## Background
Homes and small businesses with a standby generator need a wall-mounted automatic transfer switch. It feeds the building from the utility, changes over to the generator when the utility fails, and changes back afterwards. It hangs indoors beside the main panel, behind an upstream breaker, and one electrician wires it. We plan 3,000 a year.

## Goals
- Carry 200 A continuously at 120/240 V, 60 Hz, single phase, in a room at up to 40 °C: two switched lines and an unswitched neutral.
- Never join the two sources, whatever the controller does.
- Stay in either position without electrical power.
- Complete a transfer within 0.2 s of the command, with the incoming source anywhere from 200 to 264 V.
- Allow transfer by hand with both sources off, at no more than 70 N.
- Last 3,000 transfers.
- Withstand a 10 kA fault until the upstream breaker opens.
- Show its state and accept test commands with the door shut.

## Constraints
- The free wall beside a usual panel allows 410 mm width and 680 mm height. Nothing may stand more than 240 mm off the wall.
- Mass: 26 kg at most, so that two people can hang it without a hoist.
- Each line and neutral terminal takes one conductor from 14 AWG to 4/0. The wiring code asks for 178 mm (7 in) of straight room between a 4/0 terminal and the wall it faces.
- Conduit enters from above or below, trade sizes ½ to 2½.
- Type 1 indoor enclosure. The door opens only with a tool, and then by at least 120°.
- Factory cost aim: 450 US dollars, tooling included.

The designer's answer:

## What the brief loads

The contacts carry 200 A for years, then must move within 0.2 s. Three cases size the switch: continuous heating, a 10 kA fault through closed contacts, and the blow at the end of each throw. 

## One arm between two sources

| Choice | Taken | Alternative | Why the alternative loses |
|---|---|---|---|
| Switching | One double-throw arm a pole | Two interlocked contactors | An ordinary contactor needs holding current, and only the interlock keeps the sources apart |
| Drive | One solenoid, thrown past dead centre | Gearmotor | 86° in 0.2 s against 5.8 N m takes 44 W, plus a gearbox and a clutch for hand transfer |
| Drive's place | Left of the poles | Behind them | Lugs reach 180 mm from the wall; a 90 mm flywheel behind makes 270, over 240 |
| Controller's place | On the door | Beside the switch | Its tray is 182 mm wide and only 136 mm is free there; 46 mm more makes 415 over the hinges, past 410 |
| Cabinet sheet | 1.9 mm | 2.5 mm | 0.9 m² × 0.6 mm adds over 4 kg to about 23 kg |

An arm cannot touch both fixed contacts, so no controller fault can join the sources through the main contacts.

## Height comes from the cables

The outer faces of the utility and load lugs lie 239.5 mm apart. Adding 183.4 mm of bending room at each end, two sheets and the door's overlap gives 620 mm. An unopened knockout takes 0.5 mm of that room, and the frame's 7 mm holes on M6 studs can take 0.5 more. A 610 mm cabinet would leave 177.4 mm, under the 177.8 of 7 in; this one leaves 182.4. Utility enters below. Generator and load cables run up from their lugs, in two tiers, so the poles need only 63 mm of width. The price is a wiring order: load cables are tightened before generator cables cover them.

## Holding with no current

Crank 24 mm, link 40 mm and a swing of 43° either side of dead centre give a plunger stroke of 9.95 mm. At rest the return spring pushes with 240 N on an effective arm of 24.2 mm: 5.8 N m. The two contact springs push back with 2 × 84 N × 24 mm = 4.0 N m. The rest holds the shaft on its stop.

The same upward pull serves both directions. The coil takes rectified current from the incoming source. A cam switch cuts it off about 10° before dead centre, and the flywheel carries the crank over. The plunger still has 1.2 mm of air there, so it does not strike.

The spring then drives the contacts home. An M12 shock absorber brakes the last 9 mm at the striker pin; at about 500 N it absorbs 4.5 J. A steel sleeve round its button is the fixed stop. Without this braking the arms could rebound and part the tips.

## Contacts, heat and fault

Each contact spring gives 84 N × 24/66 = 30.5 N at the tips. Current density is:

- bars, 26.4 × 4 mm: 1.9 A/mm², and 2.9 across the generator bar's screw holes;
- arm neck, 14 × 6 mm: 2.4 A/mm²;
- arm beside its spring window, 8.5 × 6 mm: up to 3.9 A/mm², over a few millimetres;
- four flexible ropes of 16 mm²: 3.1 A/mm².

The arm is chromium copper because it is brazed and must still be stiff afterwards. A fault pushes the tips apart, by an estimated 160 N. The same current magnetises steel armatures on the arm, which are drawn toward a keeper beside the closed contact. The spring alone would not hold the tips shut.

Fifteen steel plates a pole split the arc. Its gas leaves upward between the barriers, away from the door.

## Insulation beside an arc

The housings, carriers and chutes are bulk moulding compound (BMC). A thermoplastic would melt beside the arc. Moulding puts barriers, bar seats and nut pockets in one piece, which serves the cost aim. The walls have 0.6° of draft, so the bars' lands are milled square afterwards; otherwise the tips would meet on an edge.

## How the pieces are made

At 3,000 a year, large press tools for the cabinet would not pay, so sheet is laser-cut or turret-punched and folded. Small repeated pieces do earn a die: 90,000 arc plates a year.

| Pieces | Material | Process |
|---|---|---|
| Wrapper, door, nut brackets | DC01 | Laser, fold, powder coat |
| End plates | DC01 | Turret punch, fold, powder coat |
| Frame, end bracket, stop plate | S355 | Laser; the first two folded |
| Yoke, retainer, link, handle, stay, switch plates | S235 | Laser, folded where needed; mill the retainer's recess |
| Housings, end barrier, carriers, cheeks, chutes | BMC | Compression moulding |
| Line bars | Copper ETP | Cut, bend, silver plate |
| Neutral and earth bars, lead sleeves | Copper ETP | Saw, drill and tap where needed, silver plate |
| Contact arms | CuCr1Zr | Laser, ream |
| Tips | AgSnO2 | Press, sinter |
| Arc runners; plates; sensing tabs | Copper; DC01; brass | Stamp |
| Lugs | Aluminium 6061-T6 | Saw, drill, tap, tin |
| Flywheel, keepers | Sintered steel | Press, sinter; mill the flywheel's slot |
| Shaft, stop sleeves; plunger; core tube | C45; 11SMnPb30; brass | Turn; mill where needed |
| Cam, bobbin; shields, spacers; controller case | PBT-GF30; PC; PC-ABS | Injection moulding |
| Switch insulators, thrust washers | Vulcanised fibre | Die-cut |

The main bought parts are the shock absorbers, composite bushes, hardened pins, microswitches, rectifier, class CC fuses with their blocks, neutral insulators and fasteners.

## Order of assembly

1. Press in the studs, weld and coat the cabinet.
2. Braze tips, runners, armatures and empty lead sleeves. Weld the ropes in when all is cold, so that their insulation survives.
3. Weld boss, stay and stop plate to the frame. Stack housings, bars, carriers and arms along the shaft; close with the end bracket and four tie screws.
4. Add cam switches, fuse blocks, flywheel, plunger, link and dampers, then spring, tube and coil.
5. Fit the riveted chutes, shields and spacers.
6. Fasten the switch in the cabinet with four nuts. Add neutral, earth and handle, then hang the door with its controller and connect the wiring.

## Check against the brief

| Target | Verdict |
|---|---|
| 410 × 680 × 240 mm | Met: 369 over the hinges, 620, 216 over the badge |
| 26 kg | To be weighed: the pieces add up to about 23 kg |
| 200 A at 40 °C | To be tested; 3.1 A/mm² in the ropes, and up to 3.9 beside the arm's spring window. Both lines are switched; the neutral bar is solid |
| Sources never joined | Missed: the single arm keeps them apart at the main contacts, but in the coil circuit a welded relay could feed a dead utility line through 3 A fuses. Before any switch goes out, one two-pole changeover relay with force-guided contacts must pick the coil's source, and its interlock must pass its test. Its contact rating for the coil's pulse, its drive and its place on the controller board, with clearance between the sources, have to be worked out |
| Holds without power | Met by calculation: 5.8 against 4.0 N m |
| Transfer in 0.2 s | To be tested; estimate 65 ms at 240 V |
| 200 to 264 V | To be tested |
| By hand, 70 N | To be tested; 5.8 N m is under 50 N at the grip's end before friction, and reaches 70 N for a hand 83 mm from the shaft; if friction takes a normal grip over the limit, the handle must be longer |
| 3,000 transfers | To be tested |
| 10 kA | To be tested |
| Controls with the door shut | Met: three keys and five lamps behind a window |
| 14 AWG to 4/0 | Bore of 15 mm fits; grip on the thinnest wire to be tested |
| 178 mm bending room | Met: 183.4 mm to the sheet at utility and load, and 182.4 over an unopened knockout with the frame shifted on its studs, against 177.8 for 7 in; more elsewhere |
| Conduit ½ to 2½ | Met: knockouts for all seven sizes, 22.2 to 75.4 mm across, in floor and roof |
| Type 1; tool; 120° | Enclosure to be tested; two slotted screws; door opens 189° |
| 450 dollars | Not costed; one solenoid, folded sheet and moulded housings serve it, but pieces, labour and tooling have to be priced before release |

The weakest point is a low-voltage throw with a warm coil. The flywheel should pass dead centre with about 1 J left, but eddy currents and stiff leads could take more than half of that. One coil saves a second, but this stays open: a throw at 200 V with a warm coil is to be tested first. If it falls short, the coil must get thicker wire, and the fuses, relay and cam switches must be checked for the larger current. The lug positions and the cabinet's height are to be checked on the first ones. The model still lacks the coil circuit's two-pole changeover relay.

design.py (build123d, millimetres) builds the pieces and their assembly, and ends with product, the parts list, where each made piece names the folder of its shop programs. Its other words: bodies: what moves as one, the first standing still; joins: how the copies of a body hold; joints: a tree, each at 0 in the pose drawn; after: joints that move first; holds_by: the pair that keeps a setting, or hand, or load; stops: copies that meet at the end of a range; loops: pins that close a linkage; followers: pushed along until they touch; springs: their two ends; order: each copy with the way it comes from, and how far; show: about six seconds of the product at work; stands: false if it is held, hung or bolted down; mounted: what a wall, door or bench holds; window: a spring in windows of both bodies; yearly: how many are made in a year; spec: the ratings, loads, sizes and flows of such a product; drives: what moves each axis; tools: tool points with their payload; harnesses: wires and cables with their ends, holds and runs, cut to length. Part 1 of 4:

FILE: design.py
"""Wall-mounted automatic transfer switch: two poles, 200 A, 240 V, one solenoid, Type 1 cabinet."""
from math import asin, cos, degrees, radians, sin, tan

from build123d import *


# ---------------------------------------------------------------- cabinet: the wall is y = 0
WIDTH, HEIGHT, DEPTH = 362, 620, 210
SHEET = 1.9  # 14 gauge
BEND = 1  # inner radius of the cabinet's folds
FOLD = SHEET + BEND
SEAM, RELIEF = 0.4, 1  # the door's corners are folded shut, not welded and ground
DOOR_RIM, DOOR_GAP = 16, 3
BODY_Z = SHEET + DOOR_GAP
BODY_W, BODY_H, BODY_D = WIDTH - 2 * BODY_Z, HEIGHT - 2 * BODY_Z, DEPTH - SHEET
INNER_W, INNER_D = BODY_W - 2 * SHEET, BODY_D - 2 * SHEET
BODY_LIP, END_FLANGE, LIP_NOTCH = 12, 18, 17
WALL_HOLES, WALL_HOLE, KEYHOLE, KEYHOLE_DROP = (280, 530), 7, 14, 14  # for 6 mm or 1/4 in wall screws
# Conduit knockouts to NEMA 250, trade sizes 1, 2, 2, 1-1/4, 1-1/2, 2-1/2, 3/4, 1/2: x, y, diameter
KNOCKOUTS = [(-125, 38, 34.9), (-45, 38, 62.7), (45, 38, 62.7), (125, 38, 44), (-105, -48, 50.4), (0, -48, 75.4), (80, -48, 28.2), (130, -48, 22.2)]
KNOCKOUT_STEP, KNOCKOUT_SLIT, KNOCKOUT_TIES, KNOCKOUT_TIE = 0.5, 0.1, 3, 1.2  # sheared through but for three ties; a tap of 530 N breaks one, and the slug twists out
CLEAR = {3: 3.4, 4: 4.5, 5: 5.5, 6: 6.6}  # clearance holes by thread
TAP_DRILL = {3: 2.5, 4: 3.3, 5: 4.2, 6: 5, 8: 6.8}
MAIN_STUD, STRAP_STUD, CLIP_STUD = 6, 5, 4  # clinch studs, whose holes have their threads' diameters

# On the door's face: x from the middle, z from the lower edge
BADGE, BADGE_AT, BADGE_WALL = (60, 52, 6), (-90, 541), 2
BADGE_CORNER, BADGE_EDGE, BADGE_COVE, BADGE_DRAFT = 1.5, 0.8, 0.45, 2
INLAY = (55, 46, 0.5, 0.5)  # width, height, thickness, corner radius, as for the labels
NAME_PLATE, NAME_PLATE_AT = (77, 33, 1, 4), (80.5, 535.5)
FILM = 0.25
DANGER_LABEL, DANGER_LABEL_AT = (50, 214, FILM, 2), (103, 122)
RATING_LABEL, RATING_LABEL_AT = (43, 52, FILM, 1), (150, 45)
LEGEND, LEGEND_AT = (80, 84, FILM, 3), (-78, 135)
WINDOW, WINDOW_AT, WINDOW_R = (36, 82), (-137, 137), 4
KEY_PITCH = 23
KEYS = [(-7.5, k * KEY_PITCH) for k in (1, 0, -1)]  # from the window's middle: test, bypass delay, set exerciser
LAMPS = [(9.5, k * KEY_PITCH) for k in (1.5, 0.5, -0.5, -1.5)] + [(0, -1.5 * KEY_PITCH)]
KEY_FILM, LAMP_WINDOW = (40, 88, FILM, 3), 4

DOOR_SCREW_X, DOOR_SCREW_SPAN = 162, 376
DOOR_SCREW_Z = [HEIGHT / 2 + s * DOOR_SCREW_SPAN / 2 for s in (1, -1)]
DOOR_SCREW_SLANT = (22, -48)
DOOR_SCREW_HEAD, DOOR_SCREW_SLOT = (19, 4, 1.2), (2.5, 2)
DOOR_SCREW_L, DOOR_SCREW_THREAD, DOOR_SCREW_TRAVEL, DOOR_SCREW_HOLE = 25, 9, 7, 9
DOOR_SCREW_D, DOOR_SCREW_POINT, DOOR_SCREW_GROOVE = 6, 2, (5, 0.75)  # M6, grooved for DIN 6799 5; its cone finds the nut from 1.5 mm off
SCREW_GUIDE, GUIDE_KNURL = (11, 6.5, 5), (DOOR_SCREW_HOLE + 0.1, SHEET - 0.2)  # the loose screw's point droops 1.1 mm in it
DOOR_SCREW_CLIP = SHEET + SCREW_GUIDE[2] + DOOR_SCREW_TRAVEL  # under the head
NUT_DEPTH, NUT_BRACKET = 16, (24, 26, 30)  # behind the door's face; shelf, leg, width
NUT_SLEEVE = (16, 13)  # the door is clamped on it, and the screw's guide and clip lie inside
CLINCH_NUTS = {4: (5.4, 7.9, 2), 6: (8.7, 11, 4)}  # by thread: hole, body, height

HINGES, HINGE_PITCH, HINGE_PIN, HINGE_LONG, HINGE_COLLAR = 2, 400, 6, 60, 1.5
HINGE_KNURL, HINGE_JOURNAL, HINGE_COLLAR_D, HINGE_REACH, HINGE_POINT = HINGE_PIN + 0.1, HINGE_PIN - 0.2, 10, 55, 0.8
BODY_LEAF, BODY_LEAF_T, DOOR_LEAF, DOOR_LEAF_T, HINGE_BACK = 30, DOOR_GAP, 19, 2.5, 7
HINGE_X, HINGE_Y = -BODY_W / 2 - BODY_LEAF_T - HINGE_PIN / 2, -DEPTH + DOOR_RIM + HINGE_BACK
HINGE_Z = [HEIGHT / 2 + ((HINGES - 1) / 2 - k) * HINGE_PITCH for k in range(HINGES)]
DOOR_SWING = 189  # until the rim meets the body's leaves

# ---------------------------------------------------------------- power switch
# Its pieces are drawn about the shaft: u (their x) points up, v (y) toward the door, w (z) along the shaft to the right.
FRAME_T, FRAME_BEND, BASE_V = 3, 4.5, -50
FRAME_FOLD = FRAME_T + FRAME_BEND
FOOT_V = BASE_V - FRAME_T
SWITCH_X, SHAFT_Y, SHAFT_Z = -60, FOOT_V - SHEET, 323.5  # leaves 7 in above and below the lugs to bend 4/0, NEC 312.6(B)
POLES, POLE_PITCH, BARRIER = 2, 30, 3
POLE_W = [k * POLE_PITCH for k in range(POLES)]
STACK = POLES * POLE_PITCH + BARRIER
POLE_MID = (BARRIER + POLE_PITCH) / 2
DRAFT, ROOT_R = 0.6, 0.6  # degrees; the radius of the mouldings' inside corners
PLAY, BAR_PLAY, END_PLAY = 0.1, 0.3, 0.5  # on a stock thickness; on a bar's cut or bent length; at each end of the shaft
TIES = [(-72, -12), (42, 26), (97, -22), (-120, -14)]
TIE_BOSSES, TIE_L = (13, 19, 13, 13), 75  # the flexible lead loops round the second, whose land is 6.3 mm of creepage

ARM_UTILITY, ARM_GENERATOR, WIPE = 160, 90, 8  # degrees from +u; the squares' play takes up to 1.3 of the wipe
SWING = ARM_UTILITY - ARM_GENERATOR + 2 * WIPE
CARRIER_ANGLE = ARM_UTILITY + WIPE
ARM_T, ARM_NECK, ARM_EYE, ARM_HEEL, ARM_REACH = 6, 14, 31, 20, 73
ARM_TAPER, ARM_BLEND = (33, 42), 5
ARM_PAD = (16, 22)  # where the lead's sleeve begins, and the face that it is brazed on
CONTACT_R, TIP_L, TIP_T, FIXED_TIP_W = 66, 12, 2, 12
BAR_W, BAR_T = POLE_PITCH - BARRIER - 2 * BAR_PLAY, 4  # located between the barriers; 1.9 A/mm2 at 200 A
RUNNER_W, RUNNER_T, RUNNER_KNEE, RUNNER_HORN, RUNNER_RISE, RUNNER_POINT = 16, 1.5, 10.5, 15, 25, 4  # the knee lies so far beyond the tip's middle
BAR_FACE = ARM_NECK / 2 + 2 * TIP_T + RUNNER_T  # from the closed arm's middle line
BAR_NOSE = CONTACT_R - TIP_L / 2 - 1
# A 10 kA fault between the lines, 17 kA at its peak, pushes the tips apart with up to 160 N. The same current magnetises
# the armatures on the arm's flanks, and the keeper beside the closed contact draws them on with 160 N at the tips, on top of the spring's 30 N.
IRON, ARMATURE_T, IRON_GAP = 15, 9.5, 2  # both irons are square; the gap leaves 1.9 mm for a pair of tips to wear
IRON_R = BAR_NOSE - 1 - IRON / 2
KEEPER_PLAY, KEEPER_WALL, KEEPER_CORNER = 0.35, 3, 0.5  # the play takes its epoxy coat
KEEPER_MID, KEEPER_GROOVE = IRON + IRON_GAP, (1.5, 3.7)  # from the closed arm's middle line; deep, wide
KEEPER_L = POLE_PITCH - BARRIER - 2 * KEEPER_PLAY
ANVIL_FACE, ANVIL_T = BAR_FACE + BAR_T + PLAY, 5  # the rib behind a fixed contact
KEEPER_GROOVE_AT = ANVIL_FACE - KEEPER_PLAY + KEEPER_GROOVE[1] / 2 - KEEPER_MID
LEAD_ROPES, LEAD_PITCH, LEAD_L = 4, 6, 205  # fine-stranded ropes of 16 mm2 side by side, 3.1 A/mm2, in an open loop round the hub
SLEEVE, SLEEVE_WALL, SLEEVE_R, SLEEVE_L = (25, 7), 1.5, 3, 18  # the far 8 mm are welded; a water-cooled jaw grips the 10 at the mouth
UTILITY_V, GENERATOR_V, LOAD_V = 17, 81, 5  # faces of the bars that the lugs sit on
UTILITY_LUG_U, GENERATOR_LUG_U, LOAD_LUG_U = -122.5, 64, 95.5
UTILITY_TAB_U, GENERATOR_TAB_U = -106.7, 40.5
LOAD_RISER_U, LOAD_NOSE, LOAD_KEY_U, BAR_KEY = 80, (32, 59), 56, (6, 2)
LUG, LUG_L, LUG_H, LUG_BORE, LUG_FLOOR, LUG_THREAD = 24, 21.5, 44, 15, 12.5, 16  # one conductor, 14 AWG to 4/0; 23 N m for the large ones
LUG_SCREW, LUG_HOLE, LUG_EDGE, LUG_TAPPED = 8, 8.4, 1.5, 24  # lug M8, 15 N m; the thread lets the set screw's point down to the floor
LUG_WASHER = (18, 8.4, 2, 2.3)  # conical, DIN 6796: diameters, sheet and working height
# Two M4 screws beside each lug, 1.5 N m and 1.9 kN each, clamp the bar on a flat seat of the housing against a nut plate.
BAR_SCREW, BAR_SCREW_AT, BAR_SCREW_PITCH = (4, 16), 15, 12  # thread and length; from the lug's middle; across the bar
BAR_TAIL, SCREWED_TAIL = 13, 21  # from a lug's middle to its bar's end: on the generator bar, and on the two that are screwed there
BAR_SEATS = [(UTILITY_LUG_U - BAR_SCREW_AT, UTILITY_V), (GENERATOR_LUG_U - BAR_SCREW_AT, GENERATOR_V), (LOAD_LUG_U + BAR_SCREW_AT, LOAD_V)]
SEAT_LAND, SEAT_T, SEAT_BLOCK = (3, 5.5), 7, (14, 16)  # from the screws toward a bar's end and toward its middle; over the nut plate; wide and high
NUT_PLATE, NUT_PLATE_L, TIP_ROOM = (8, 4), 20, 1  # short of both barriers, so that 10 mm of creepage part the generator's from the load bar
LAND_STOCK, TAIL_GUARD, TAIL_LIP = 0.5, 8, 2  # milled off the lands, with their draft; the wall before the screws' heads; the lip over the generator bar's end
# The lug's screw has a point as round as the bore, which grips the thinnest conductor too; 23 N m presses the strands with 64 MPa.
BINDING_SCREWS = {8: (16, 13, 6, 0.75, 5), 16: (25, 17, 12, 3, 10)}  # by thread: length, threaded length, width and crown of the oval point, depth of the socket
TAB_FOOT, TAB_BACK, TAB_H, TAB_HOLE, TAB_THREAD = 9, 7, 16, 4.3, 4
TAB, TAB_L, TAB_POINT = (6.3, 0.8), 8, 1  # push-on tab 6.3 x 0.8, IEC 61210

HOUSING_BACK, HOUSING_RIB, OVERHANG = BASE_V, 4, 10  # barriers stand OVERHANG beyond the lugs
BARRIER_CORNER, BARRIER_ROOT, BARRIER_RAMP, LEDGE_T = 8, 1.5, (-50, -95), 3  # the ramp: u of its top and its foot
BARRIER_EAR = (8, 10.5)  # beyond a screwed tail, and above its face
HOUSING_LOW = UTILITY_LUG_U - LUG_L / 2 - OVERHANG
HOUSING_STEP = GENERATOR_LUG_U + LUG_L / 2 + OVERHANG
HOUSING_TOP = LOAD_LUG_U + LUG_L / 2 + OVERHANG
CABLE_V = LUG_FLOOR + LUG_BORE / 2
# Where each pair of cables leaves: the barrier's edge, the cables' height, and their way along u
CABLE_EXITS = [(HOUSING_LOW, UTILITY_V + CABLE_V, -1), (HOUSING_STEP, GENERATOR_V + CABLE_V, 1), (HOUSING_TOP, LOAD_V + CABLE_V, 1)]
SPACER, SPACER_HOLE, SPACER_OFF = (STACK, 28, 3), 19, 38
SPACER_LEG, SPACER_JAW, SPACER_GRIP, SPACER_BARB, SPACER_SLIT = 18, 2, 8, (3, 0.6), (5, 1)  # barb and slit: length and height
LUG_SEATS = [(UTILITY_LUG_U, UTILITY_V), (GENERATOR_LUG_U, GENERATOR_V), (LOAD_LUG_U, LOAD_V)]
SHIELD_L, SHIELD_T, SHIELD_LEG, SHIELD_LEG_T, SHIELD_BARB, PROBE_HOLE = 24, 2, 19, 1.6, (3, 0.8), 5  # the barb: length and height
SHIELD_RIB, SHIELD_GRIP = (1.2, 8), (10, 3)  # thick, high; the grip's height and bead
SHIELD_SEATS = [(u + way * 2 * BARRIER_ROOT, v + LUG_H + OVERHANG) for (u, v), (_, _, way) in zip(LUG_SEATS, CABLE_EXITS)]

SQUARE, HUB, SPIGOT = 10, 22, 18
ARM_BORE, HUB_HOLE, SQUARE_HOLE = HUB + 0.2, HUB + 1, SQUARE + PLAY
CHEEK_T, CHEEK_REACH, CHEEK_HALF, CHEEK_CORNER, CHEEK_DRAFT, SIDE_PLAY = 6, 35, 15, 6, 1, 0.2
CHEEK_W = ARM_T / 2 + SIDE_PLAY
SPIGOT_L, THRUST_WASHER = 6, (HUB_HOLE - 0.4, 14.4, 1.2)  # one in each outer barrier covers the earthed boss and leaves the carriers 0.6 of end play
LOST_MOTION = WIPE + 5  # then the carrier's rim strikes the arm's heel and breaks a welded tip free
SPRING_R, SPRING_WINDOW, SPRING_CORNER, SPRING_POCKET = 24, (13.4, 19), 0.3, 15
# 6.8 N/mm: 84 N at SPRING_R presses the tips together with 30 N, and with 22 N as they meet
CONTACT_SPRING = {"wire": 1.5, "outer": 13, "active_coils": 5, "free_length": 28, "fitted_length": 15}

CHUTE_ARC, CHUTE_R, CHUTE_WALL = (ARM_GENERATOR + 1, ARM_UTILITY - 1), (71, 96), 3
CHUTE_HALF = (POLE_PITCH - BARRIER) / 2 - SIDE_PLAY
CHUTE_SCREWS = [(-97, 31), (27, CHUTE_R[1] - CHUTE_WALL)]  # u, and v of the seat
BAR_KEYS = [(CHUTE_SCREWS[0][0], UTILITY_V), (CHUTE_SCREWS[1][0] + 4, GENERATOR_V), (LOAD_KEY_U, LOAD_NOSE[1])]
CHUTE_SEAT, CHUTE_PAD, CHUTE_HOLE, CHUTE_PILOT, VENT, VENTS = 10, 5, 4, (3, 8.5), 4, 10
BAFFLE_R, BAFFLE_ARC = (102, 105), (90, 150)  # the duct under it is open at its upper end, 33 mm inside the barriers' edges
RIVET, RIVET_HEAD, RIVET_HOLE, RIVET_SEAT, RIVET_BOSS = (3, 20), (5.3, 1.8), 3.2, 6, 12
RIVET_AT = [(108.5, 94), (99.5, BAFFLE_ARC[1])]  # radius and angle: one boss stands outside the duct, the other shuts its lower end
PLATES, PLATE_STEP, PLATE_T, PLATE_R = 15, 4.5, 1.5, (63, 90)
PLATE_EAR, PLATE_EAR_R, PLATE_NOTCH, PLATE_CORNER = 1.5, (76, 86), 11, 0.5
PLATE_THROAT, PLATE_POINT = ARM_REACH + 2, (ARM_REACH + 8, 2)
PLATE_HALF = CHUTE_HALF - CHUTE_WALL - PLAY
CHUTE_MID = (ARM_UTILITY + ARM_GENERATOR) / 2
PLATE_ANGLES = [CHUTE_MID + (k - (PLATES - 1) / 2) * PLATE_STEP for k in range(PLATES)]

# ---------------------------------------------------------------- operator
MAIN_BUSH, END_BUSH = (14, 16, 12, 22), (10, 12, 7, 18)  # ISO 3547: shaft, seat H7, length, flange
MAIN_BOSS, END_BOSS, BOSS_SPIGOT, BUSH_FLANGE = (26, 22, 17), (22, 18, 6), FRAME_T - 0.5, 1  # their housings: diameter, spigot, length
RUN, LEAD_IN = 0.04, 0.6  # off the shaft; chamfer of turned ends
MAIN_JOURNAL, END_JOURNAL, SHAFT_FLATS = MAIN_BUSH[0] - RUN, END_BUSH[0] - 1.5 * RUN, SQUARE - RUN
SHAFT_TAPPED, WEIGHT_TAPPED = (6, 13, 17), (4, 8, 11)  # thread, its depth, the drill's depth
SHAFT_CLIP, YOKE_CLIP = (8, 1.05), (9, 1.15)  # grooves for DIN 6799
CRANK, LINK, LINK_T, LINK_EYE, PIN, PIN_L = 24, 40, 4, 15, 6, 20
LINK_SLOT, LINK_BORE, PIN_SEAT, CRANK_BORE = LINK_T + 0.5, PIN + 0.1, PIN - 0.03, PIN + 0.03  # the wrist pin is pressed in, the crank pin slips in
CRANK_ANGLE = SWING / 2
LINK_ANGLE = degrees(asin(CRANK * sin(radians(CRANK_ANGLE)) / LINK))
WRIST_U = CRANK * cos(radians(CRANK_ANGLE)) + LINK * cos(radians(LINK_ANGLE))
STROKE = CRANK + LINK - WRIST_U
WEIGHT_D, WEIGHT_T, SOLENOID_W = 90, 21, -46  # its inertia carries the shaft on against the coil's dying pull
WEIGHT_LEFT, WEIGHT_RIGHT = SOLENOID_W - WEIGHT_T / 2, SOLENOID_W + WEIGHT_T / 2
WEIGHT_SCREW_R, WEIGHT_SLOT_U, PIN_SCREW_R = 14.7, 14, 32
MARK_R, MARK_SPREAD = 1.5, 4
POSITION_MARKS = [90 - CRANK_ANGLE, *(90 + CRANK_ANGLE + s * MARK_SPREAD for s in (-1, 1))]  # one flute faces the door on utility, two on generator
WEIGHT_SQUARE, SQUARE_ON_WEIGHT = SQUARE + PLAY / 2, CARRIER_ANGLE - CRANK_ANGLE
# The rotor comes in with 1.0 to 2.3 J. Over its last 22 degrees an oil damper takes that and the spring's work, with 500 N as a rule and 700 at most:
# the tips meet at 1.4 m/s, and the weight reaches its stop with 0.02 J, where 0.25 J would be needed to part them again.
DAMPER_D, DAMPER_PITCH, DAMPER_L, DAMPER_NOSE, DAMPER_TAIL, DAMPER_FLATS = 12, 1, 52, 3, 4.8, 9
DAMPER_ROD, DAMPER_BUTTON, DAMPER_OUT, DAMPER_STROKE, DAMPER_NUT = 3.2, (9, 4), 17, 10, (14, 4)  # the free button stands DAMPER_OUT before the body
DAMPER_USED = DAMPER_STROKE - 1  # then the striker pin lies on the stop sleeve
STRIKER, STRIKER_L, STRIKER_R = 8, 50, 24
STRIKER_SEAT, STRIKER_LEAD = STRIKER - 0.02, degrees(asin(DAMPER_USED / 2 / STRIKER_R))
STRIKER_ANGLE = 90 + STRIKER_LEAD - CRANK_ANGLE  # at half the damper's stroke the pin moves along its axis
STOP_U, STOP_W, STOP_D, STOP_TAPPED, STOP_EDGE = -(DAMPER_USED + STRIKER) / 2, WEIGHT_LEFT - 10.5, 18, 30, 0.3
STOP_PLATE_U, STOP_PLATE_T, STOP_PLATE_CORNER = -46, 6, 6  # its upper face
STOP_LEG, STOP_ARM, STOP_TAB = (-78, -40), (24, 44), (12, 2.5)  # w of the leg's edges; v of the arm's; wide and long
STOP_L = STOP_U - STOP_PLATE_U
HANDLE, HANDLE_T, HANDLE_BEND, HANDLE_HOLE = (120, 18), 3, 45, STRIKER + 0.4  # the grip's length and width; a hand throws the switch with 50 N
HANDLE_STUD = (-135, 220)  # where it is kept on the cabinet's back: x, z
PLUNGER_D, PLUNGER_L, PLUNGER_PIN_AT, PLUNGER_SLOT, PLUNGER_BORE = 32, 47, 7, 16, 27
AIR_GAP = STROKE + 1.2  # what is left at dead centre outlasts 0.9 of tolerances, play and spring in the shaft
PLUNGER_U = WRIST_U - PLUNGER_PIN_AT
POLE_PIECE_U = PLUNGER_U + PLUNGER_L + AIR_GAP
# 9.1 N/mm: 240 N at rest holds the shaft on its stop with 5.8 N m, against 4 N m of the contacts; 330 N at dead centre
RETURN_SPRING = {"wire": 2.5, "outer": 17.5, "active_coils": 13, "free_length": 81.5, "fitted_length": 55}
SPRING_BORE = RETURN_SPRING["outer"] + 0.5
RETURN_SPRING_U = PLUNGER_U + PLUNGER_L - PLUNGER_BORE
SHELF_U = 63  # the face that the solenoid stands on
STAY_LEG, STAY_W, STAY_V = 22, 34, -6
TUBE_D, TUBE_BORE, TUBE_L, TUBE_FLANGE = PLUNGER_D + 2, PLUNGER_D + 0.2, 56, (40, 1)
YOKE_T, YOKE_SPAN, YOKE_W, RETAINER_W, YOKE_PIN = 4, 70, 60, 68, 12
RETAINER_RECESS = TUBE_FLANGE[0] + 0.4
RETAINER_SCREWS, RETAINER_THREAD = [(24, 27), (-24, -27)], 4  # v, w from the solenoid's axis
RETAINER_CORNER, YOKE_PLAY, SHELF_HOLE = 4, 0.3, PLUNGER_D + 1.5
# 1,600 turns of 0.45 mm wire, 25.4 ohm: 8.4 A from rectified 240 V pulls with 345 N at the start of the stroke, 790 N at its end
COIL_D, COIL_BORE, COIL_L, COIL_TURNS, COIL_WIRE = 55, 38, 50, 1600, 0.45
COIL_LEAD_ANGLE, COIL_LEAD_Z, COIL_LEAD_D = -80, (34, 6), 3
BOBBIN_D, BOBBIN_T, BOBBIN_COLLAR, BOBBIN_COLLAR_D = 59, 2, 3.5, 39
BOBBIN_BORE, BOBBIN_MOUTH = TUBE_D + 0.2, TUBE_D + 0.8
COIL_U = SHELF_U + YOKE_T
BOBBIN_L = COIL_L + 2 * BOBBIN_T + BOBBIN_COLLAR
YOKE_H, YOKE_WASHER = BOBBIN_L + END_PLAY, (18, 12.2, 0.2, 0.8)  # inside; the wave washer's diameters, sheet and working height
POLE_STUD, POLE_STUD_L, POLE_VENT, POLE_SPIGOT = 12, YOKE_T + 5, 2.5, TUBE_BORE - 0.1
POLE_GROOVE = YOKE_T + YOKE_WASHER[3]
POLE_SHOULDER, POLE_TOP, POLE_BORE = (u - POLE_PIECE_U for u in (SHELF_U + TUBE_L, COIL_U + YOKE_H, RETURN_SPRING_U + RETURN_SPRING["fitted_length"]))
RECTIFIER, RECTIFIER_AT, RECTIFIER_TABS, RECTIFIER_TAB_H, RECTIFIER_THREAD = (28.5, 11), 22, 18, 11, 4
BASE_U, BASE_W = -58, -99  # lower and left edge of the frame's base
# The side plates back the barriers at the bars' ends, which push on them with up to 380 N as a lug is tightened.
SIDE_PLATE = [(-135, 22), (-135, -18), (-100, FOOT_V + 3 * FRAME_T), (96, FOOT_V + 3 * FRAME_T), (108, -28), (108, 8), (84, 32), (75, 84), (8, 84)]
BRACKET_FRONT, FRAME_FRONT = [(-50, 48)], [(-8, 127), (-38, 127), (-50, 48), (-130, 44)]  # the frame's ears carry the fuse blocks
BRACKET_WINDOWS = [[(-58, -30), (-22, -30), (-22, 46), (-58, 26)], [(22, -30), (78, -30), (78, 2), (22, 12)], [(-8, 22), (26, 26), (26, 68), (12, 68), (-8, 55)]]
FRAME_STUDS = [(u, -88) for u in (-46, 42)]  # u, w
BRACKET_STUDS = [(u, STACK + 24) for u, _ in FRAME_STUDS]
BRACKET_FOOT, STUD_HOLE, FRAME_CORNER = 35, 7, 5

CAM_R, CAM_LIFT, CAM_WALL, CAM_L, CAM_HUB, CAM_RAMP, CAM_EAR = 22, 2.8, 2, 26, 19, 10, 6
CAM_LOBE_ANGLE, CUTOFF_LOBE, POSITION_LOBE = 178, 30, 6  # middle, and half the width of each track's top; the coil is cut off 10 degrees before dead centre
# V3 microswitch with roller lever
MICRO_L = 27.8  # body length
MICRO_H = 15.9  # body height
MICRO_T = 10.3  # body thickness
MICRO_HOLE = 3.1  # mounting holes
MICRO_HX = 22.2  # holes' distance along the body
MICRO_HY = 10.3  # holes' distance across the body
MICRO_PLUNGER = 6.3  # plunger's place along the body, from its middle
MICRO_FREE = 10.75  # plunger's top above the body's middle, free
MICRO_TAB = 4.8  # width of the push-on terminals
MICRO_TAB_T = 0.5  # terminals' thickness
MICRO_TAB_L = 8  # terminals' length
MICRO_HINGE = -11.5  # lever's hinge along the body, from its middle
MICRO_TILT = 6.89  # lever's slope when free
MICRO_LEVER = 25  # lever's length from its hinge to its tip or to the roller's axis
MICRO_ROLLER = 4.8  # roller's diameter, 0 for a plain lever
MICRO_PIVOT = (MICRO_HINGE, MICRO_H / 2 + 0.25, MICRO_T / 2)
MICRO_COMMON, MICRO_CLOSED, MICRO_OPEN = -9, 4.5, -1.5  # terminals: the first along the body, the others across it
MICRO_SWING, MICRO_SHEET, MICRO_THREAD = 6.8, 1.5, 3
# Each pair is screwed to a plate on the bench. The plate is set 1.5 mm either way against the cam, and its screws lie clear of the weight.
MOUNT, MOUNT_T, MOUNT_CORNER = [(-17, 10), (-17, -10), (5, -10), (5, -24.5), (32, -24.5), (32, 10)], 3, 2
MOUNT_SLOTS, MOUNT_TRAVEL, MOUNT_THREAD, MOUNT_RELIEF = [(12, -17), (25, -17)], 3, 4, (6, 0.8)  # the housing is relieved for the screws' tips
MICRO_W = -FRAME_T - MOUNT_T - MICRO_SHEET
INSULATOR_SHEET = [(-17, 11), (-17, -20), (0, -20), (0, -10), (30, -10), (30, 11)]  # fibre under each pair, reaching past the terminals
MICRO_PRESSED = (6, 6.25)  # degrees, on the position and the cut-off lobe
MICRO_STATIONS = (180, 90)  # the first pair is pressed on utility, the second on generator

# Each source's taps go straight to a two-pole block with class CC fuses, UL 248-4: 3 A time delay, breaking 200 kA
FUSE, FUSE_TIP, FUSE_FERRULE, FUSE_PITCH, FUSE_Z = (10.3, 38.1), (6.3, 3.2), 9.5, 20, 21
FUSE_BLOCK, FUSE_BASE, FUSE_WALL, FUSE_TAB_AT = (77, 41, 30), 4, 1.5, (24, 12)
FUSE_SCREW, FUSE_WELL = 3, (9.4, 6.6, 4.5, 9.5)  # each earthed head is sunk in a well, 6.7 mm from the clips and 17 over the surface: diameters, floor, rim
FUSE_BLOCK_AT = [(-112, 35, 90), (-23, 108, 0)]  # utility and generator: u, v, and the way to the line end

# ---------------------------------------------------------------- neutral and earth
NEUTRAL_AT, NEUTRAL_L, NEUTRAL_LUG_PITCH, NEUTRAL_POSTS, INSULATOR = (96, 415), 120, 26, 100, 30
NEUTRAL_CHANNEL = (30, 8)
EARTH_STUD_Y, EARTH_STUD_Z = -126, 105  # its flush head shows in the right side
EARTH_STUD_PITCH = 72  # the second stud is welded on inside
EARTH_BAR, EARTH_HOLES, EARTH_BORE, EARTH_BORE_Z, EARTH_THREAD = (90, 16, 20), (-21, -7, 7, 21), 8.5, 7, 8
STRAP_Z, STRAP_BODY_Y, STRAP_DOOR_X, STRAP_CLIP_RISE = 470, -165, -135, 45

# ---------------------------------------------------------------- controller, drawn as seen from behind the door
CONTROLLER_AT, TRAY, TRAY_WALL, TRAY_R = (-68.5, WINDOW_AT[1]), (170, 150), 2, 5
BOARD, BOARD_T, BOARD_Z, BOARD_HOLES = (164, 144), 1.6, 8.3, (152, 132)
BOARD_R, BOARD_HOLE, BOARD_BOSS, BOARD_PILOT, PILOT_FLOOR = 3, 3.2, 6, 2.3, 1.3
TRAY_H, TRAY_FLANGE, TRAY_STUDS = BOARD_Z + BOARD_T + 2, (6, 17), (130, 168)
TRAY_DRAFT, TRAY_STUD_HOLE, TRAY_KEY_HOLE, TRAY_LAMP_HOLE, FILM_PLAY = 1, 6, 11, 5.6, 0.3  # the studs' holes pass their weld flanges
KEY_RELIEF = (19, 0.6)  # the film is free over each key and lies 0.05 off its button: 3 N works it
COVER_H, COVER_DRAFT, COVER_EDGE, COVER_SCREW_SPAN, COVER_EAR = 39, 1.5, 3, 164, (14, 6, 4)  # an ear: width, reach beyond its screw, radius
COVER_VENT, COVER_VENT_PITCH, COVER_VENTS = (22, 2.5), (8, 100), (12, 2)
# Mouths at the board's edge: x, upper or lower edge, width of the window. Power and position: Mini-Fit Jr; engine start: pluggable 5.08
POWER_PLUG, POSITION_PLUG, START_PLUG = PLUG_WINDOWS = [(-26, 1, 34), (45, 1, 18), (45, -1, 21)]
HEADER_PITCH, HEADER_COLUMNS, HEADER_PEG = 4.2, (7, 3), (3, 6.6)  # the pegs' holes: diameter, and distance from the edge
PLUG_WINDOW_H, PLUG_LEDGE, TRANSFORMER_SCREWS = 15, (12, 5), (50, -14)  # the screws: pitch and y
TACT, TACT_LEGS, TACT_HOLE, TACT_TRAVEL = (6, 3.5, 8), (6.5, 4.5), 1.1, 0.25
LED_LEGS, LED_HOLE = 2.54, 0.9
PANEL_X = CONTROLLER_AT[0] - WINDOW_AT[0]
BOARD_KEYS, BOARD_LAMPS = ([(PANEL_X - x, z) for x, z in spots] for spots in (KEYS, LAMPS))
CLIP_D, STRAP_CLIP_D, CLIP_T, CLIP_ARM = 10, 4, 1.2, 13  # nylon P-clips
BODY_CLIP, DOOR_CLIP, FRAME_CLIP = (-152, 420), (-122, 315), (32, 67)  # their studs: y, z on the left wall; x, z on the door; u, v on the frame
STRAP_BODY_CLIP, STRAP_DOOR_CLIP = ((across + CLIP_ARM, STRAP_Z + STRAP_CLIP_RISE) for across in (STRAP_BODY_Y, STRAP_DOOR_X))

UP = (Align.CENTER, Align.CENTER, Align.MIN)
DOWN = (Align.CENTER, Align.CENTER, Align.MAX)
CUT = Mode.SUBTRACT


# ================================================================ sketches and places
def polar(radius, angle, aside=0):
    """The point at radius along a ray, and aside to its left."""
    c, s = cos(radians(angle)), sin(radians(angle))
    return radius * c - aside * s, radius * s + aside * c


def frame_at(origin, z, x):
    return Plane(origin=origin, x_dir=x, z_dir=z).location


def outline(points, radius=0):
    """A polygon that faces +z, with rounded corners."""
    turn = sum(a[0] * b[1] - a[1] * b[0] for a, b in zip(points, [*points[1:], points[0]]))
    with BuildSketch() as sketch:
        Polygon(*(points if turn > 0 else points[::-1]), align=None)
        if radius:
            fillet(sketch.vertices(), radius)
    return sketch.sketch


def span(x0, x1, y0, y1, radius=0):
    return outline([(x0, y0), (x1, y0), (x1, y1), (x0, y1)], radius)


def corners(sketch, points):
    return [sketch.vertices().sort_by_distance((*point, 0))[0] for point in points]


def edges_at(piece, z):
    """The edges that a piece's last feature left at this height."""
    return [edge for edge in piece.edges(Select.LAST) if all(abs((edge @ t).Z - z) < 1e-4 for t in (0, 0.5, 1))]


def folded(points, thickness, radius):
    """Section of a bent strip: one face runs through the points, and the metal lies to their left."""
    path = [Vector(p) for p in points]
    ways = [(b - a).normalized() for a, b in zip(path, path[1:])]
    lefts = [Vector(-way.Y, way.X) for way in ways]
    mitres = [lefts[0], *((a + b) / (1 + a.dot(b)) for a, b in zip(lefts, lefts[1:])), lefts[-1]]
    other = [tuple(p + m * thickness)[:2] for p, m in zip(path, mitres)]
    with BuildSketch() as sketch:
        add(outline([*points, *other[::-1]]))
        for k in range(1, len(points) - 1):
            inner, outer = (points[k], other[k]) if ways[k - 1].cross(ways[k]).Z < 0 else (other[k], points[k])
            fillet(corners(sketch, [inner]), radius)
            fillet(corners(sketch, [outer]), radius + thickness)
    return sketch.sketch


def sector(inner, outer, start, end):
    with BuildSketch() as sketch:
        Circle(outer)
        Circle(inner, mode=CUT)
        add(outline([(0, 0), *(polar(2 * outer, start + k * (end - start) / 4) for k in range(5))]), mode=Mode.INTERSECT)
    return sketch.sketch


def die_cut(width, height, thickness, radius):
    with BuildPart() as piece:
        with BuildSketch():
            RectangleRounded(width, height, radius)
        extrude(amount=thickness)
    return piece.part


def ring(outer, bore, length):
    with BuildPart() as piece:
        Cylinder(outer / 2, length, align=UP)
        Cylinder(bore / 2, length, align=UP, mode=CUT)
    return piece.part


def coil_spring(spring):  # the room that the coiled wire fills as fitted
    return ring(spring["outer"], spring["outer"] - 2 * spring["wire"], spring["fitted_length"])


def facing_door(u, v, w=0):
    """A place in the switch whose z points to the door and whose x points up."""
    return frame_at((u, v, w), (0, 1, 0), (1, 0, 0))


def on_solenoid(u):
    """A place on the solenoid's axis: z up, x toward the door, y along the shaft."""
    return frame_at((u, 0, SOLENOID_W), (1, 0, 0), (0, 1, 0))


def micro_place(station, layer):
    """A cam switch whose free roller touches the cam's low track at this angle."""
    dx, dy = polar(MICRO_LEVER, MICRO_TILT, 1.2 + MICRO_ROLLER / 2)
    roller = frame_at((*polar(CAM_R + MICRO_ROLLER / 2, station), MICRO_W - layer * MICRO_T), (0, 0, -1), (*polar(1, station - 90), 0))
    return roller * Pos(-MICRO_PIVOT[0] - dx, -MICRO_PIVOT[1] - dy)


FLIP = Rot(180, 0, 0)
MICRO_HOLE_AT = [(s * MICRO_HX / 2, -s * MICRO_HY / 2) for s in (-1, 1)]
MOUNT_SCREWS = [tuple((micro_place(station, 0) * Pos(*slot)).position)[:2] for station in MICRO_STATIONS for slot in MOUNT_SLOTS]
FUSE_SEATS = [Pos(u, v, -FRAME_T) * Rot(0, 0, turn) * FLIP for u, v, turn in FUSE_BLOCK_AT]
FUSE_POLES = [seat * Pos(0, s * FUSE_PITCH / 2) for seat, sides in zip(FUSE_SEATS, ((1, -1), (-1, 1))) for s in sides]
FUSE_SCREWS = [tuple(pole.position)[:2] for pole in FUSE_POLES]
CHUTE_RIVETS = [polar(*at) for at in RIVET_AT]
WEIGHT_SCREWS = [(0, s * WEIGHT_SCREW_R) for s in (1, -1)]
STRIKERS = [polar(STRIKER_R, s * STRIKER_ANGLE) for s in (1, -1)]  # for utility and for generator
# Along the closed arm, with y toward its fixed contact
CLOSED = [Rot(0, 0, ARM_UTILITY), Rot(0, 0, ARM_GENERATOR) * FLIP]
UTILITY_NOSE = polar(BAR_NOSE, ARM_UTILITY, BAR_FACE)
UTILITY_KNEE = (UTILITY_NOSE[0] + (UTILITY_V - UTILITY_NOSE[1]) / tan(radians(ARM_UTILITY)), UTILITY_V)
UTILITY_PATH = [UTILITY_NOSE, UTILITY_KNEE, (UTILITY_LUG_U - SCREWED_TAIL, UTILITY_V)]
GENERATOR_PATH = [(GENERATOR_LUG_U + BAR_TAIL, GENERATOR_V), (BAR_FACE, GENERATOR_V), (BAR_FACE, BAR_NOSE)]
LOAD_PATH = [(LOAD_LUG_U + SCREWED_TAIL, LOAD_V), (LOAD_RISER_U, LOAD_V), (LOAD_RISER_U, LOAD_NOSE[1]), LOAD_NOSE]
# What the bars lie on, each with its bar to the left: the three seats, and the anvils behind the fixed tips
BAR_LANDS = [*([(u - low, v - BAR_T), (u + high, v - BAR_T)] for (u, v), (low, high) in zip(BAR_SEATS, (SEAT_LAND, SEAT_LAND[1:] * 2, SEAT_LAND[::-1]))),
             *([polar(CONTACT_R + s * side * (TIP_L / 2 - 1), angle, side * (BAR_FACE + BAR_T)) for s in (1, -1)] for angle, side in ((ARM_UTILITY, 1), (ARM_GENERATOR, -1)))]
HOUSING_ENDS = (UTILITY_PATH[-1][0] - BARRIER_EAR[0], LOAD_PATH[0][0] + BARRIER_EAR[0])


# ================================================================ cabinet
def make_wrapper():
    """Back and both sides, with a lip for the door to shut on."""
    side, lip = BODY_W / 2, BODY_W / 2 - BODY_LIP
    with BuildPart() as wrapper:
        extrude(folded([(lip, -BODY_D), (side, -BODY_D), (side, 0), (-side, 0), (-side, -BODY_D), (-lip, -BODY_D)], SHEET, BEND), BODY_H)
        with BuildSketch(Plane.XZ):
            with Locations((0, BODY_H / 2)), GridLocations(*WALL_HOLES, 2, 2):
                Circle(WALL_HOLE / 2)
            with Locations((0, (BODY_H + WALL_HOLES[1]) / 2 - KEYHOLE_DROP)), GridLocations(WALL_HOLES[0], 0, 2, 1):
                Circle(KEYHOLE / 2)
                Rectangle(WALL_HOLE, KEYHOLE_DROP, align=(Align.CENTER, Align.MIN))
            with Locations(*[(SWITCH_X + w, SHAFT_Z + u - BODY_Z) for u, w in FRAME_STUDS + BRACKET_STUDS], (HANDLE_STUD[0], HANDLE_STUD[1] - BODY_Z)):
                Circle(MAIN_STUD / 2)
            with Locations((NEUTRAL_AT[0], NEUTRAL_AT[1] - BODY_Z)), GridLocations(NEUTRAL_POSTS, 0, 2, 1):
                Circle(MAIN_STUD / 2)
        extrude(amount=SHEET, mode=CUT)
        with BuildSketch(Plane.XZ.offset(BODY_D)):  # the door screws pass the lip
            with Locations(*[(DOOR_SCREW_X, z - BODY_Z) for z in DOOR_SCREW_Z]):
                Circle(LIP_NOTCH / 2)
        extrude(amount=-SHEET, mode=CUT)
        with BuildSketch(Plane.YZ.offset(side)):
            with Locations((EARTH_STUD_Y, EARTH_STUD_Z - BODY_Z)):
                Circle(MAIN_STUD / 2)
        extrude(amount=-SHEET, mode=CUT)
        with BuildSketch(Plane.YZ.offset(-side)):
            with Locations((STRAP_BODY_Y, STRAP_Z - BODY_Z)):
                Circle(STRAP_STUD / 2)
            with Locations(*[(y, z - BODY_Z) for y, z in (BODY_CLIP, STRAP_BODY_CLIP)]):
                Circle(CLIP_STUD / 2)
        extrude(amount=SHEET, mode=CUT)
    return wrapper.part


def knockout_slit(d):
    """The sheared line round a slug, broken by its ties."""
    with BuildSketch() as slit:
        Circle(d / 2 + KNOCKOUT_SLIT / 2)
        Circle(d / 2 - KNOCKOUT_SLIT / 2, mode=CUT)
        with PolarLocations(d / 2, KNOCKOUT_TIES):
            Rectangle(SHEET, KNOCKOUT_TIE, mode=CUT)
    return slit.sketch


def make_end_plate():
    """Floor and roof: a tray that is spot-welded inside the wrapper."""
    with BuildPart() as plate:
        for plane, across, along in ((Plane.XZ, INNER_W, INNER_D), (Plane.YZ, INNER_D, INNER_W)):
            section = folded([(-across / 2, END_FLANGE), (-across / 2, 0), (across / 2, 0), (across / 2, END_FLANGE)], SHEET, BEND)
            extrude(plane * section, along / 2 - FOLD, both=True)
        for x, y, d in KNOCKOUTS:
            with Locations((x, y, SHEET)):
                Cylinder(d / 2, KNOCKOUT_STEP, align=UP)
            with Locations((x, y)):
                Cylinder(d / 2, KNOCKOUT_STEP, align=UP, mode=CUT)
            extrude(Pos(x, y) * knockout_slit(d), SHEET + KNOCKOUT_STEP, mode=CUT)
    return plate.part


def make_door():
    """The face lies on z = 0 and the rim behind it; the side rims close the corners."""
    side = WIDTH / 2
    with BuildPart() as door:
        extrude(Plane.XZ * folded([(side, -DOOR_RIM), (side, 0), (-side, 0), (-side, -DOOR_RIM)], SHEET, BEND), HEIGHT, dir=(0, 1, 0))
        with Locations((0, 0), (0, HEIGHT)):
            Box(WIDTH - 2 * FOLD, 2 * FOLD, SHEET, align=DOWN, mode=CUT)
        extrude(Plane.YZ * folded([(HEIGHT, -DOOR_RIM), (HEIGHT, 0), (0, 0), (0, -DOOR_RIM)], SHEET, BEND), side - FOLD - RELIEF, both=True)
        with Locations((0, SHEET / 2, -DOOR_RIM), (0, HEIGHT - SHEET / 2, -DOOR_RIM)):
            Box(WIDTH - 2 * (SHEET + SEAM), SHEET, DOOR_RIM - FOLD - RELIEF, align=UP)
        with BuildSketch():
            with Locations(WINDOW_AT):
                RectangleRounded(*WINDOW, WINDOW_R)
            with Locations(*[(DOOR_SCREW_X, z) for z in DOOR_SCREW_Z]):
                Circle(DOOR_SCREW_HOLE / 2)
        extrude(amount=-SHEET, mode=CUT)
    return door.part


def hinge_leaf(thickness, length):
    """A leaf along +y, curled three quarters round the pin."""
    inner, outer = HINGE_PIN / 2, HINGE_PIN / 2 + thickness
    with BuildPart() as leaf:
        with BuildSketch():
            add(sector(inner, outer, 90, 360))
            add(span(inner, outer, 0, length))
        extrude(amount=HINGE_LONG)
    return leaf.part


def make_body_leaf():
    return hinge_leaf(BODY_LEAF_T, BODY_LEAF)


def make_door_leaf():
    return hinge_leaf(DOOR_LEAF_T, DOOR_LEAF)


def make_hinge_pin():  # knurled in the lower curl; the door turns on the collar
    with BuildPart() as pin:
        Cylinder(HINGE_KNURL / 2, HINGE_REACH, align=DOWN)
        Cylinder(HINGE_JOURNAL / 2, HINGE_REACH, align=UP)
        chamfer(pin.edges().group_by(Axis.Z)[0] + pin.edges().group_by(Axis.Z)[-1], HINGE_POINT)
        Cylinder(HINGE_COLLAR_D / 2, HINGE_COLLAR, align=UP)
    return pin.part


def make_nut_bracket():  # the door screw's axis is z
    shelf, leg, wide = NUT_BRACKET
    wall = INNER_W / 2 - DOOR_SCREW_X
    with BuildPart() as bracket:
        extrude(Plane.XZ * folded([(wall, -leg), (wall, 0), (wall - shelf, 0)], SHEET, BEND), wide / 2, both=True)
        Cylinder(CLINCH_NUTS[DOOR_SCREW_D][0] / 2, SHEET, align=DOWN, mode=CUT)
    return bracket.part


def make_nut_sleeve():
    return ring(*NUT_SLEEVE, NUT_DEPTH - SHEET)


def make_screw_guide():  # knurled into the door from behind; it keeps the loose screw pointing at its nut
    outer, bore, long = SCREW_GUIDE
    with BuildPart() as guide:
        Cylinder(outer / 2, long, align=DOWN)
        Cylinder(GUIDE_KNURL[0] / 2, GUIDE_KNURL[1], align=UP)
        Cylinder(bore / 2, 2 * long, mode=CUT)
    return guide.part


def make_door_screw():
    (d, high, edge), (slot, deep), (root, groove) = DOOR_SCREW_HEAD, DOOR_SCREW_SLOT, DOOR_SCREW_GROOVE
    with BuildPart() as screw:
        Cylinder(d / 2, high, align=UP)
        fillet(screw.edges().group_by(Axis.Z)[-1], edge)
        Cylinder(DOOR_SCREW_D / 2, DOOR_SCREW_L, align=DOWN)
        chamfer(screw.edges().group_by(Axis.Z)[0], DOOR_SCREW_POINT)
        with Locations((0, 0, high)):
            Box(d, slot, deep, align=DOWN, mode=CUT)
        with Locations((0, 0, -DOOR_SCREW_CLIP - groove)):
            add(ring(d, root, groove), mode=CUT)
    return screw.part


def make_badge():
    wide, high, thick = BADGE
    with BuildPart() as badge:
        with BuildSketch():
            RectangleRounded(wide, high, BADGE_CORNER)
        extrude(amount=thick, taper=BADGE_DRAFT)
        fillet(badge.edges().group_by(Axis.Z)[-1], BADGE_EDGE)
        with BuildSketch(Plane.XY.offset(thick)):
            RectangleRounded(INLAY[0] + 2 * BADGE_COVE, INLAY[1] + 2 * BADGE_COVE, INLAY[3] + BADGE_COVE)
        extrude(amount=-INLAY[2], mode=CUT)
        fillet(edges_at(badge, thick - INLAY[2]), BADGE_COVE)
        with BuildSketch():  # cored from behind
            RectangleRounded(wide - 2 * BADGE_WALL, high - 2 * BADGE_WALL, BADGE_WALL / 2)
        extrude(amount=thick - INLAY[2] - BADGE_WALL, taper=BADGE_DRAFT, mode=CUT)
        fillet(edges_at(badge, thick - INLAY[2] - BADGE_WALL), ROOT_R)
    return badge.part


def make_badge_inlay():
    return die_cut(*INLAY)


def make_name_plate():
    return die_cut(*NAME_PLATE)


def make_danger_label():
    return die_cut(*DANGER_LABEL)


def make_rating_label():
    return die_cut(*RATING_LABEL)


def make_legend_label():
    return die_cut(*LEGEND)


def make_key_film():
    """Lies behind the door's window; a finger presses the keys through it."""
    with BuildPart() as film:
        add(die_cut(*KEY_FILM))
        with Locations(*LAMPS):
            Cylinder(LAMP_WINDOW / 2, FILM, align=UP, mode=CUT)
    return film.part


# ================================================================ neutral and earth
def make_neutral_bar():
    """A channel, whose lips keep the lugs from turning."""
    wide, high = NEUTRAL_CHANNEL
    with BuildPart() as bar:
        Box(NEUTRAL_L, wide, high, align=UP)
        with Locations((0, 0, BAR_T)):
            Box(NEUTRAL_L, wide - 2 * BAR_T, high, align=UP, mode=CUT)
        with GridLocations(NEUTRAL_LUG_PITCH, 0, 3, 1):
            Cylinder(LUG_HOLE / 2, BAR_T, align=UP, mode=CUT)
        with GridLocations(NEUTRAL_POSTS, 0, 2, 1):
            Cylinder(STUD_HOLE / 2, BAR_T, align=UP, mode=CUT)
    return bar.part

def make_earth_bar():
    """Four earth conductors up to 2 AWG, each under an M8 binding screw. Two M6 studs clamp it on a bare patch of the wall."""
    long, wide, high = EARTH_BAR
    with BuildPart() as bar:
        Box(long, wide, high, align=UP)
        with GridLocations(EARTH_STUD_PITCH, 0, 2, 1):  # either passes the weld stud's flange
            Cylinder(EARTH_BORE / 2, high, align=UP, mode=CUT)
        with Locations(*[(x, 0, EARTH_BORE_Z) for x in EARTH_HOLES]):
            Cylinder(EARTH_BORE / 2, wide, rotation=(90, 0, 0), mode=CUT)
            Cylinder(EARTH_THREAD / 2, high, align=UP, mode=CUT)
    return bar.part


# ================================================================ controller
# At the corners, between the keys, and along the transformers
BOARD_SCREWS = [(i * BOARD_HOLES[0] / 2, j * BOARD_HOLES[1] / 2) for i in (-1, 1) for j in (-1, 1)] + [(BOARD_KEYS[1][0], j * KEY_PITCH / 2) for j in (-1, 1)]
BOARD_SCREWS += [(POWER_PLUG[0] + k * TRANSFORMER_SCREWS[0], TRANSFORMER_SCREWS[1]) for k in (-1, 0, 1)]
HEADER_PEGS = [x + s * (columns - 1) * HEADER_PITCH / 2 for (x, _, _), columns in zip(PLUG_WINDOWS, HEADER_COLUMNS) for s in (-1, 1)]
COVER_SCREWS = [(0, s * COVER_SCREW_SPAN / 2) for s in (-1, 1)]


def window(x, side, foot, head, high):
    """A plug's opening, drawn on the controller's upper or lower wall."""
    return Plane.XZ.offset(-side * TRAY[1] / 2) * outline([(x - foot / 2, 0), (x + foot / 2, 0), (x + head / 2, high), (x - head / 2, high)])


def make_controller_tray():
    wide, high = TRAY
    with BuildPart() as tray:
        with BuildSketch():
            RectangleRounded(wide + 2 * TRAY_FLANGE[0], high + 2 * TRAY_FLANGE[1], TRAY_R)
            with GridLocations(*TRAY_STUDS, 2, 2):
                Circle(TRAY_STUD_HOLE / 2, mode=CUT)
            with Locations(*BOARD_KEYS):
                Circle(TRAY_KEY_HOLE / 2, mode=CUT)
            with Locations(*BOARD_LAMPS):
                Circle(TRAY_LAMP_HOLE / 2, mode=CUT)
        extrude(amount=TRAY_WALL)
        floor = Plane.XY.offset(TRAY_WALL)
        with BuildSketch(floor):
            RectangleRounded(wide, high, TRAY_R)
        extrude(amount=TRAY_H - TRAY_WALL, taper=TRAY_DRAFT)
        fillet(edges_at(tray, TRAY_WALL), ROOT_R)
        with BuildSketch(floor):
            RectangleRounded(wide - 2 * TRAY_WALL, high - 2 * TRAY_WALL, TRAY_R - TRAY_WALL)
        extrude(amount=TRAY_H - TRAY_WALL, taper=-TRAY_DRAFT, mode=CUT)
        fillet(edges_at(tray, TRAY_WALL), ROOT_R)
        for x, side, mouth in PLUG_WINDOWS:  # the rim drops for each plug, and two ribs carry the board there
            extrude(Pos(0, 0, BOARD_Z) * window(x, side, mouth, mouth + 2, TRAY_H - BOARD_Z), 2 * TRAY_WALL, both=True, mode=CUT)
            with BuildSketch(floor):
                with Locations((x, side * (high - TRAY_WALL - PLUG_LEDGE[1]) / 2)), GridLocations(PLUG_LEDGE[0], 0, 2, 1):
                    Rectangle(0.6 * TRAY_WALL, PLUG_LEDGE[1])
            extrude(amount=BOARD_Z - TRAY_WALL, taper=TRAY_DRAFT)
        for spots, top in ((BOARD_SCREWS, BOARD_Z), (COVER_SCREWS, TRAY_H)):
            with Locations((0, 0, TRAY_WALL)), Locations(*spots):
                Cone(BOARD_BOSS / 2 + 2 * PLAY, BOARD_BOSS / 2, top - TRAY_WALL, align=UP)
                fillet(edges_at(tray, TRAY_WALL), ROOT_R)
            with Locations((0, 0, PILOT_FLOOR)), Locations(*spots):
                Cone((BOARD_PILOT - PLAY) / 2, (BOARD_PILOT + PLAY) / 2, top - PILOT_FLOOR, align=UP, mode=CUT)
        with BuildSketch():
            with Locations((PANEL_X, 0)):
                RectangleRounded(KEY_FILM[0] + 2 * FILM_PLAY, KEY_FILM[1] + 2 * FILM_PLAY, KEY_FILM[3])
        extrude(amount=FILM, mode=CUT)
        with Locations((0, 0, FILM)), Locations(*BOARD_KEYS):
            Cone(KEY_RELIEF[0] / 2, KEY_RELIEF[0] / 2 - KEY_RELIEF[1], KEY_RELIEF[1], align=UP, mode=CUT)
    return tray.part


def make_controller_cover():
    wide, high = TRAY
    with BuildPart() as cover:
        with BuildSketch():
            RectangleRounded(wide, high, TRAY_R)
        extrude(amount=COVER_H, taper=COVER_DRAFT)
        fillet(cover.edges().group_by(Axis.Z)[-1], COVER_EDGE)
        with BuildSketch():
            RectangleRounded(COVER_EAR[0], COVER_SCREW_SPAN + 2 * COVER_EAR[1], COVER_EAR[2])
            with GridLocations(0, COVER_SCREW_SPAN, 1, 2):
                Circle(CLEAR[3] / 2, mode=CUT)
        extrude(amount=TRAY_WALL)
        fillet([edge for edge in cover.edges(Select.LAST) if edge.center().Z > PLAY and abs(edge.center().Y) < high / 2], ROOT_R)
        with BuildPart(mode=CUT) as room:
            with BuildSketch():
                RectangleRounded(wide - 2 * TRAY_WALL, high - 2 * TRAY_WALL, TRAY_R - TRAY_WALL)
            extrude(amount=COVER_H - TRAY_WALL, taper=COVER_DRAFT)
            fillet(room.edges().group_by(Axis.Z)[-1], COVER_EDGE - TRAY_WALL)
        for x, side, mouth in PLUG_WINDOWS:
            extrude(window(x, side, mouth + 2, mouth, PLUG_WINDOW_H), 2 * TRAY_WALL, both=True, mode=CUT)
            fillet(ShapeList(edges_at(cover, PLUG_WINDOW_H)).filter_by(Axis.Y), TRAY_WALL / 2)
        with BuildSketch(Plane.XY.offset(COVER_H)):
            with GridLocations(*COVER_VENT_PITCH, *COVER_VENTS):
                SlotOverall(*COVER_VENT, rotation=90)
        extrude(amount=-TRAY_WALL, mode=CUT)
    return cover.part


def make_controller_board():
    """Keys and lamps stand on its underside, toward the door; all other parts on top."""
    with BuildPart() as board:
        with BuildSketch():
            RectangleRounded(*BOARD, BOARD_R)
            with Locations(*BOARD_SCREWS):
                Circle(BOARD_HOLE / 2, mode=CUT)
            with Locations(*BOARD_KEYS), GridLocations(*TACT_LEGS, 2, 2):
                Circle(TACT_HOLE / 2, mode=CUT)
            with Locations(*BOARD_LAMPS), GridLocations(LED_LEGS, 0, 2, 1):
                Circle(LED_HOLE / 2, mode=CUT)
            with Locations(*[(x, BOARD[1] / 2 - HEADER_PEG[1]) for x in HEADER_PEGS]):
                Circle(HEADER_PEG[0] / 2, mode=CUT)
        extrude(amount=BOARD_T)
    return board.part
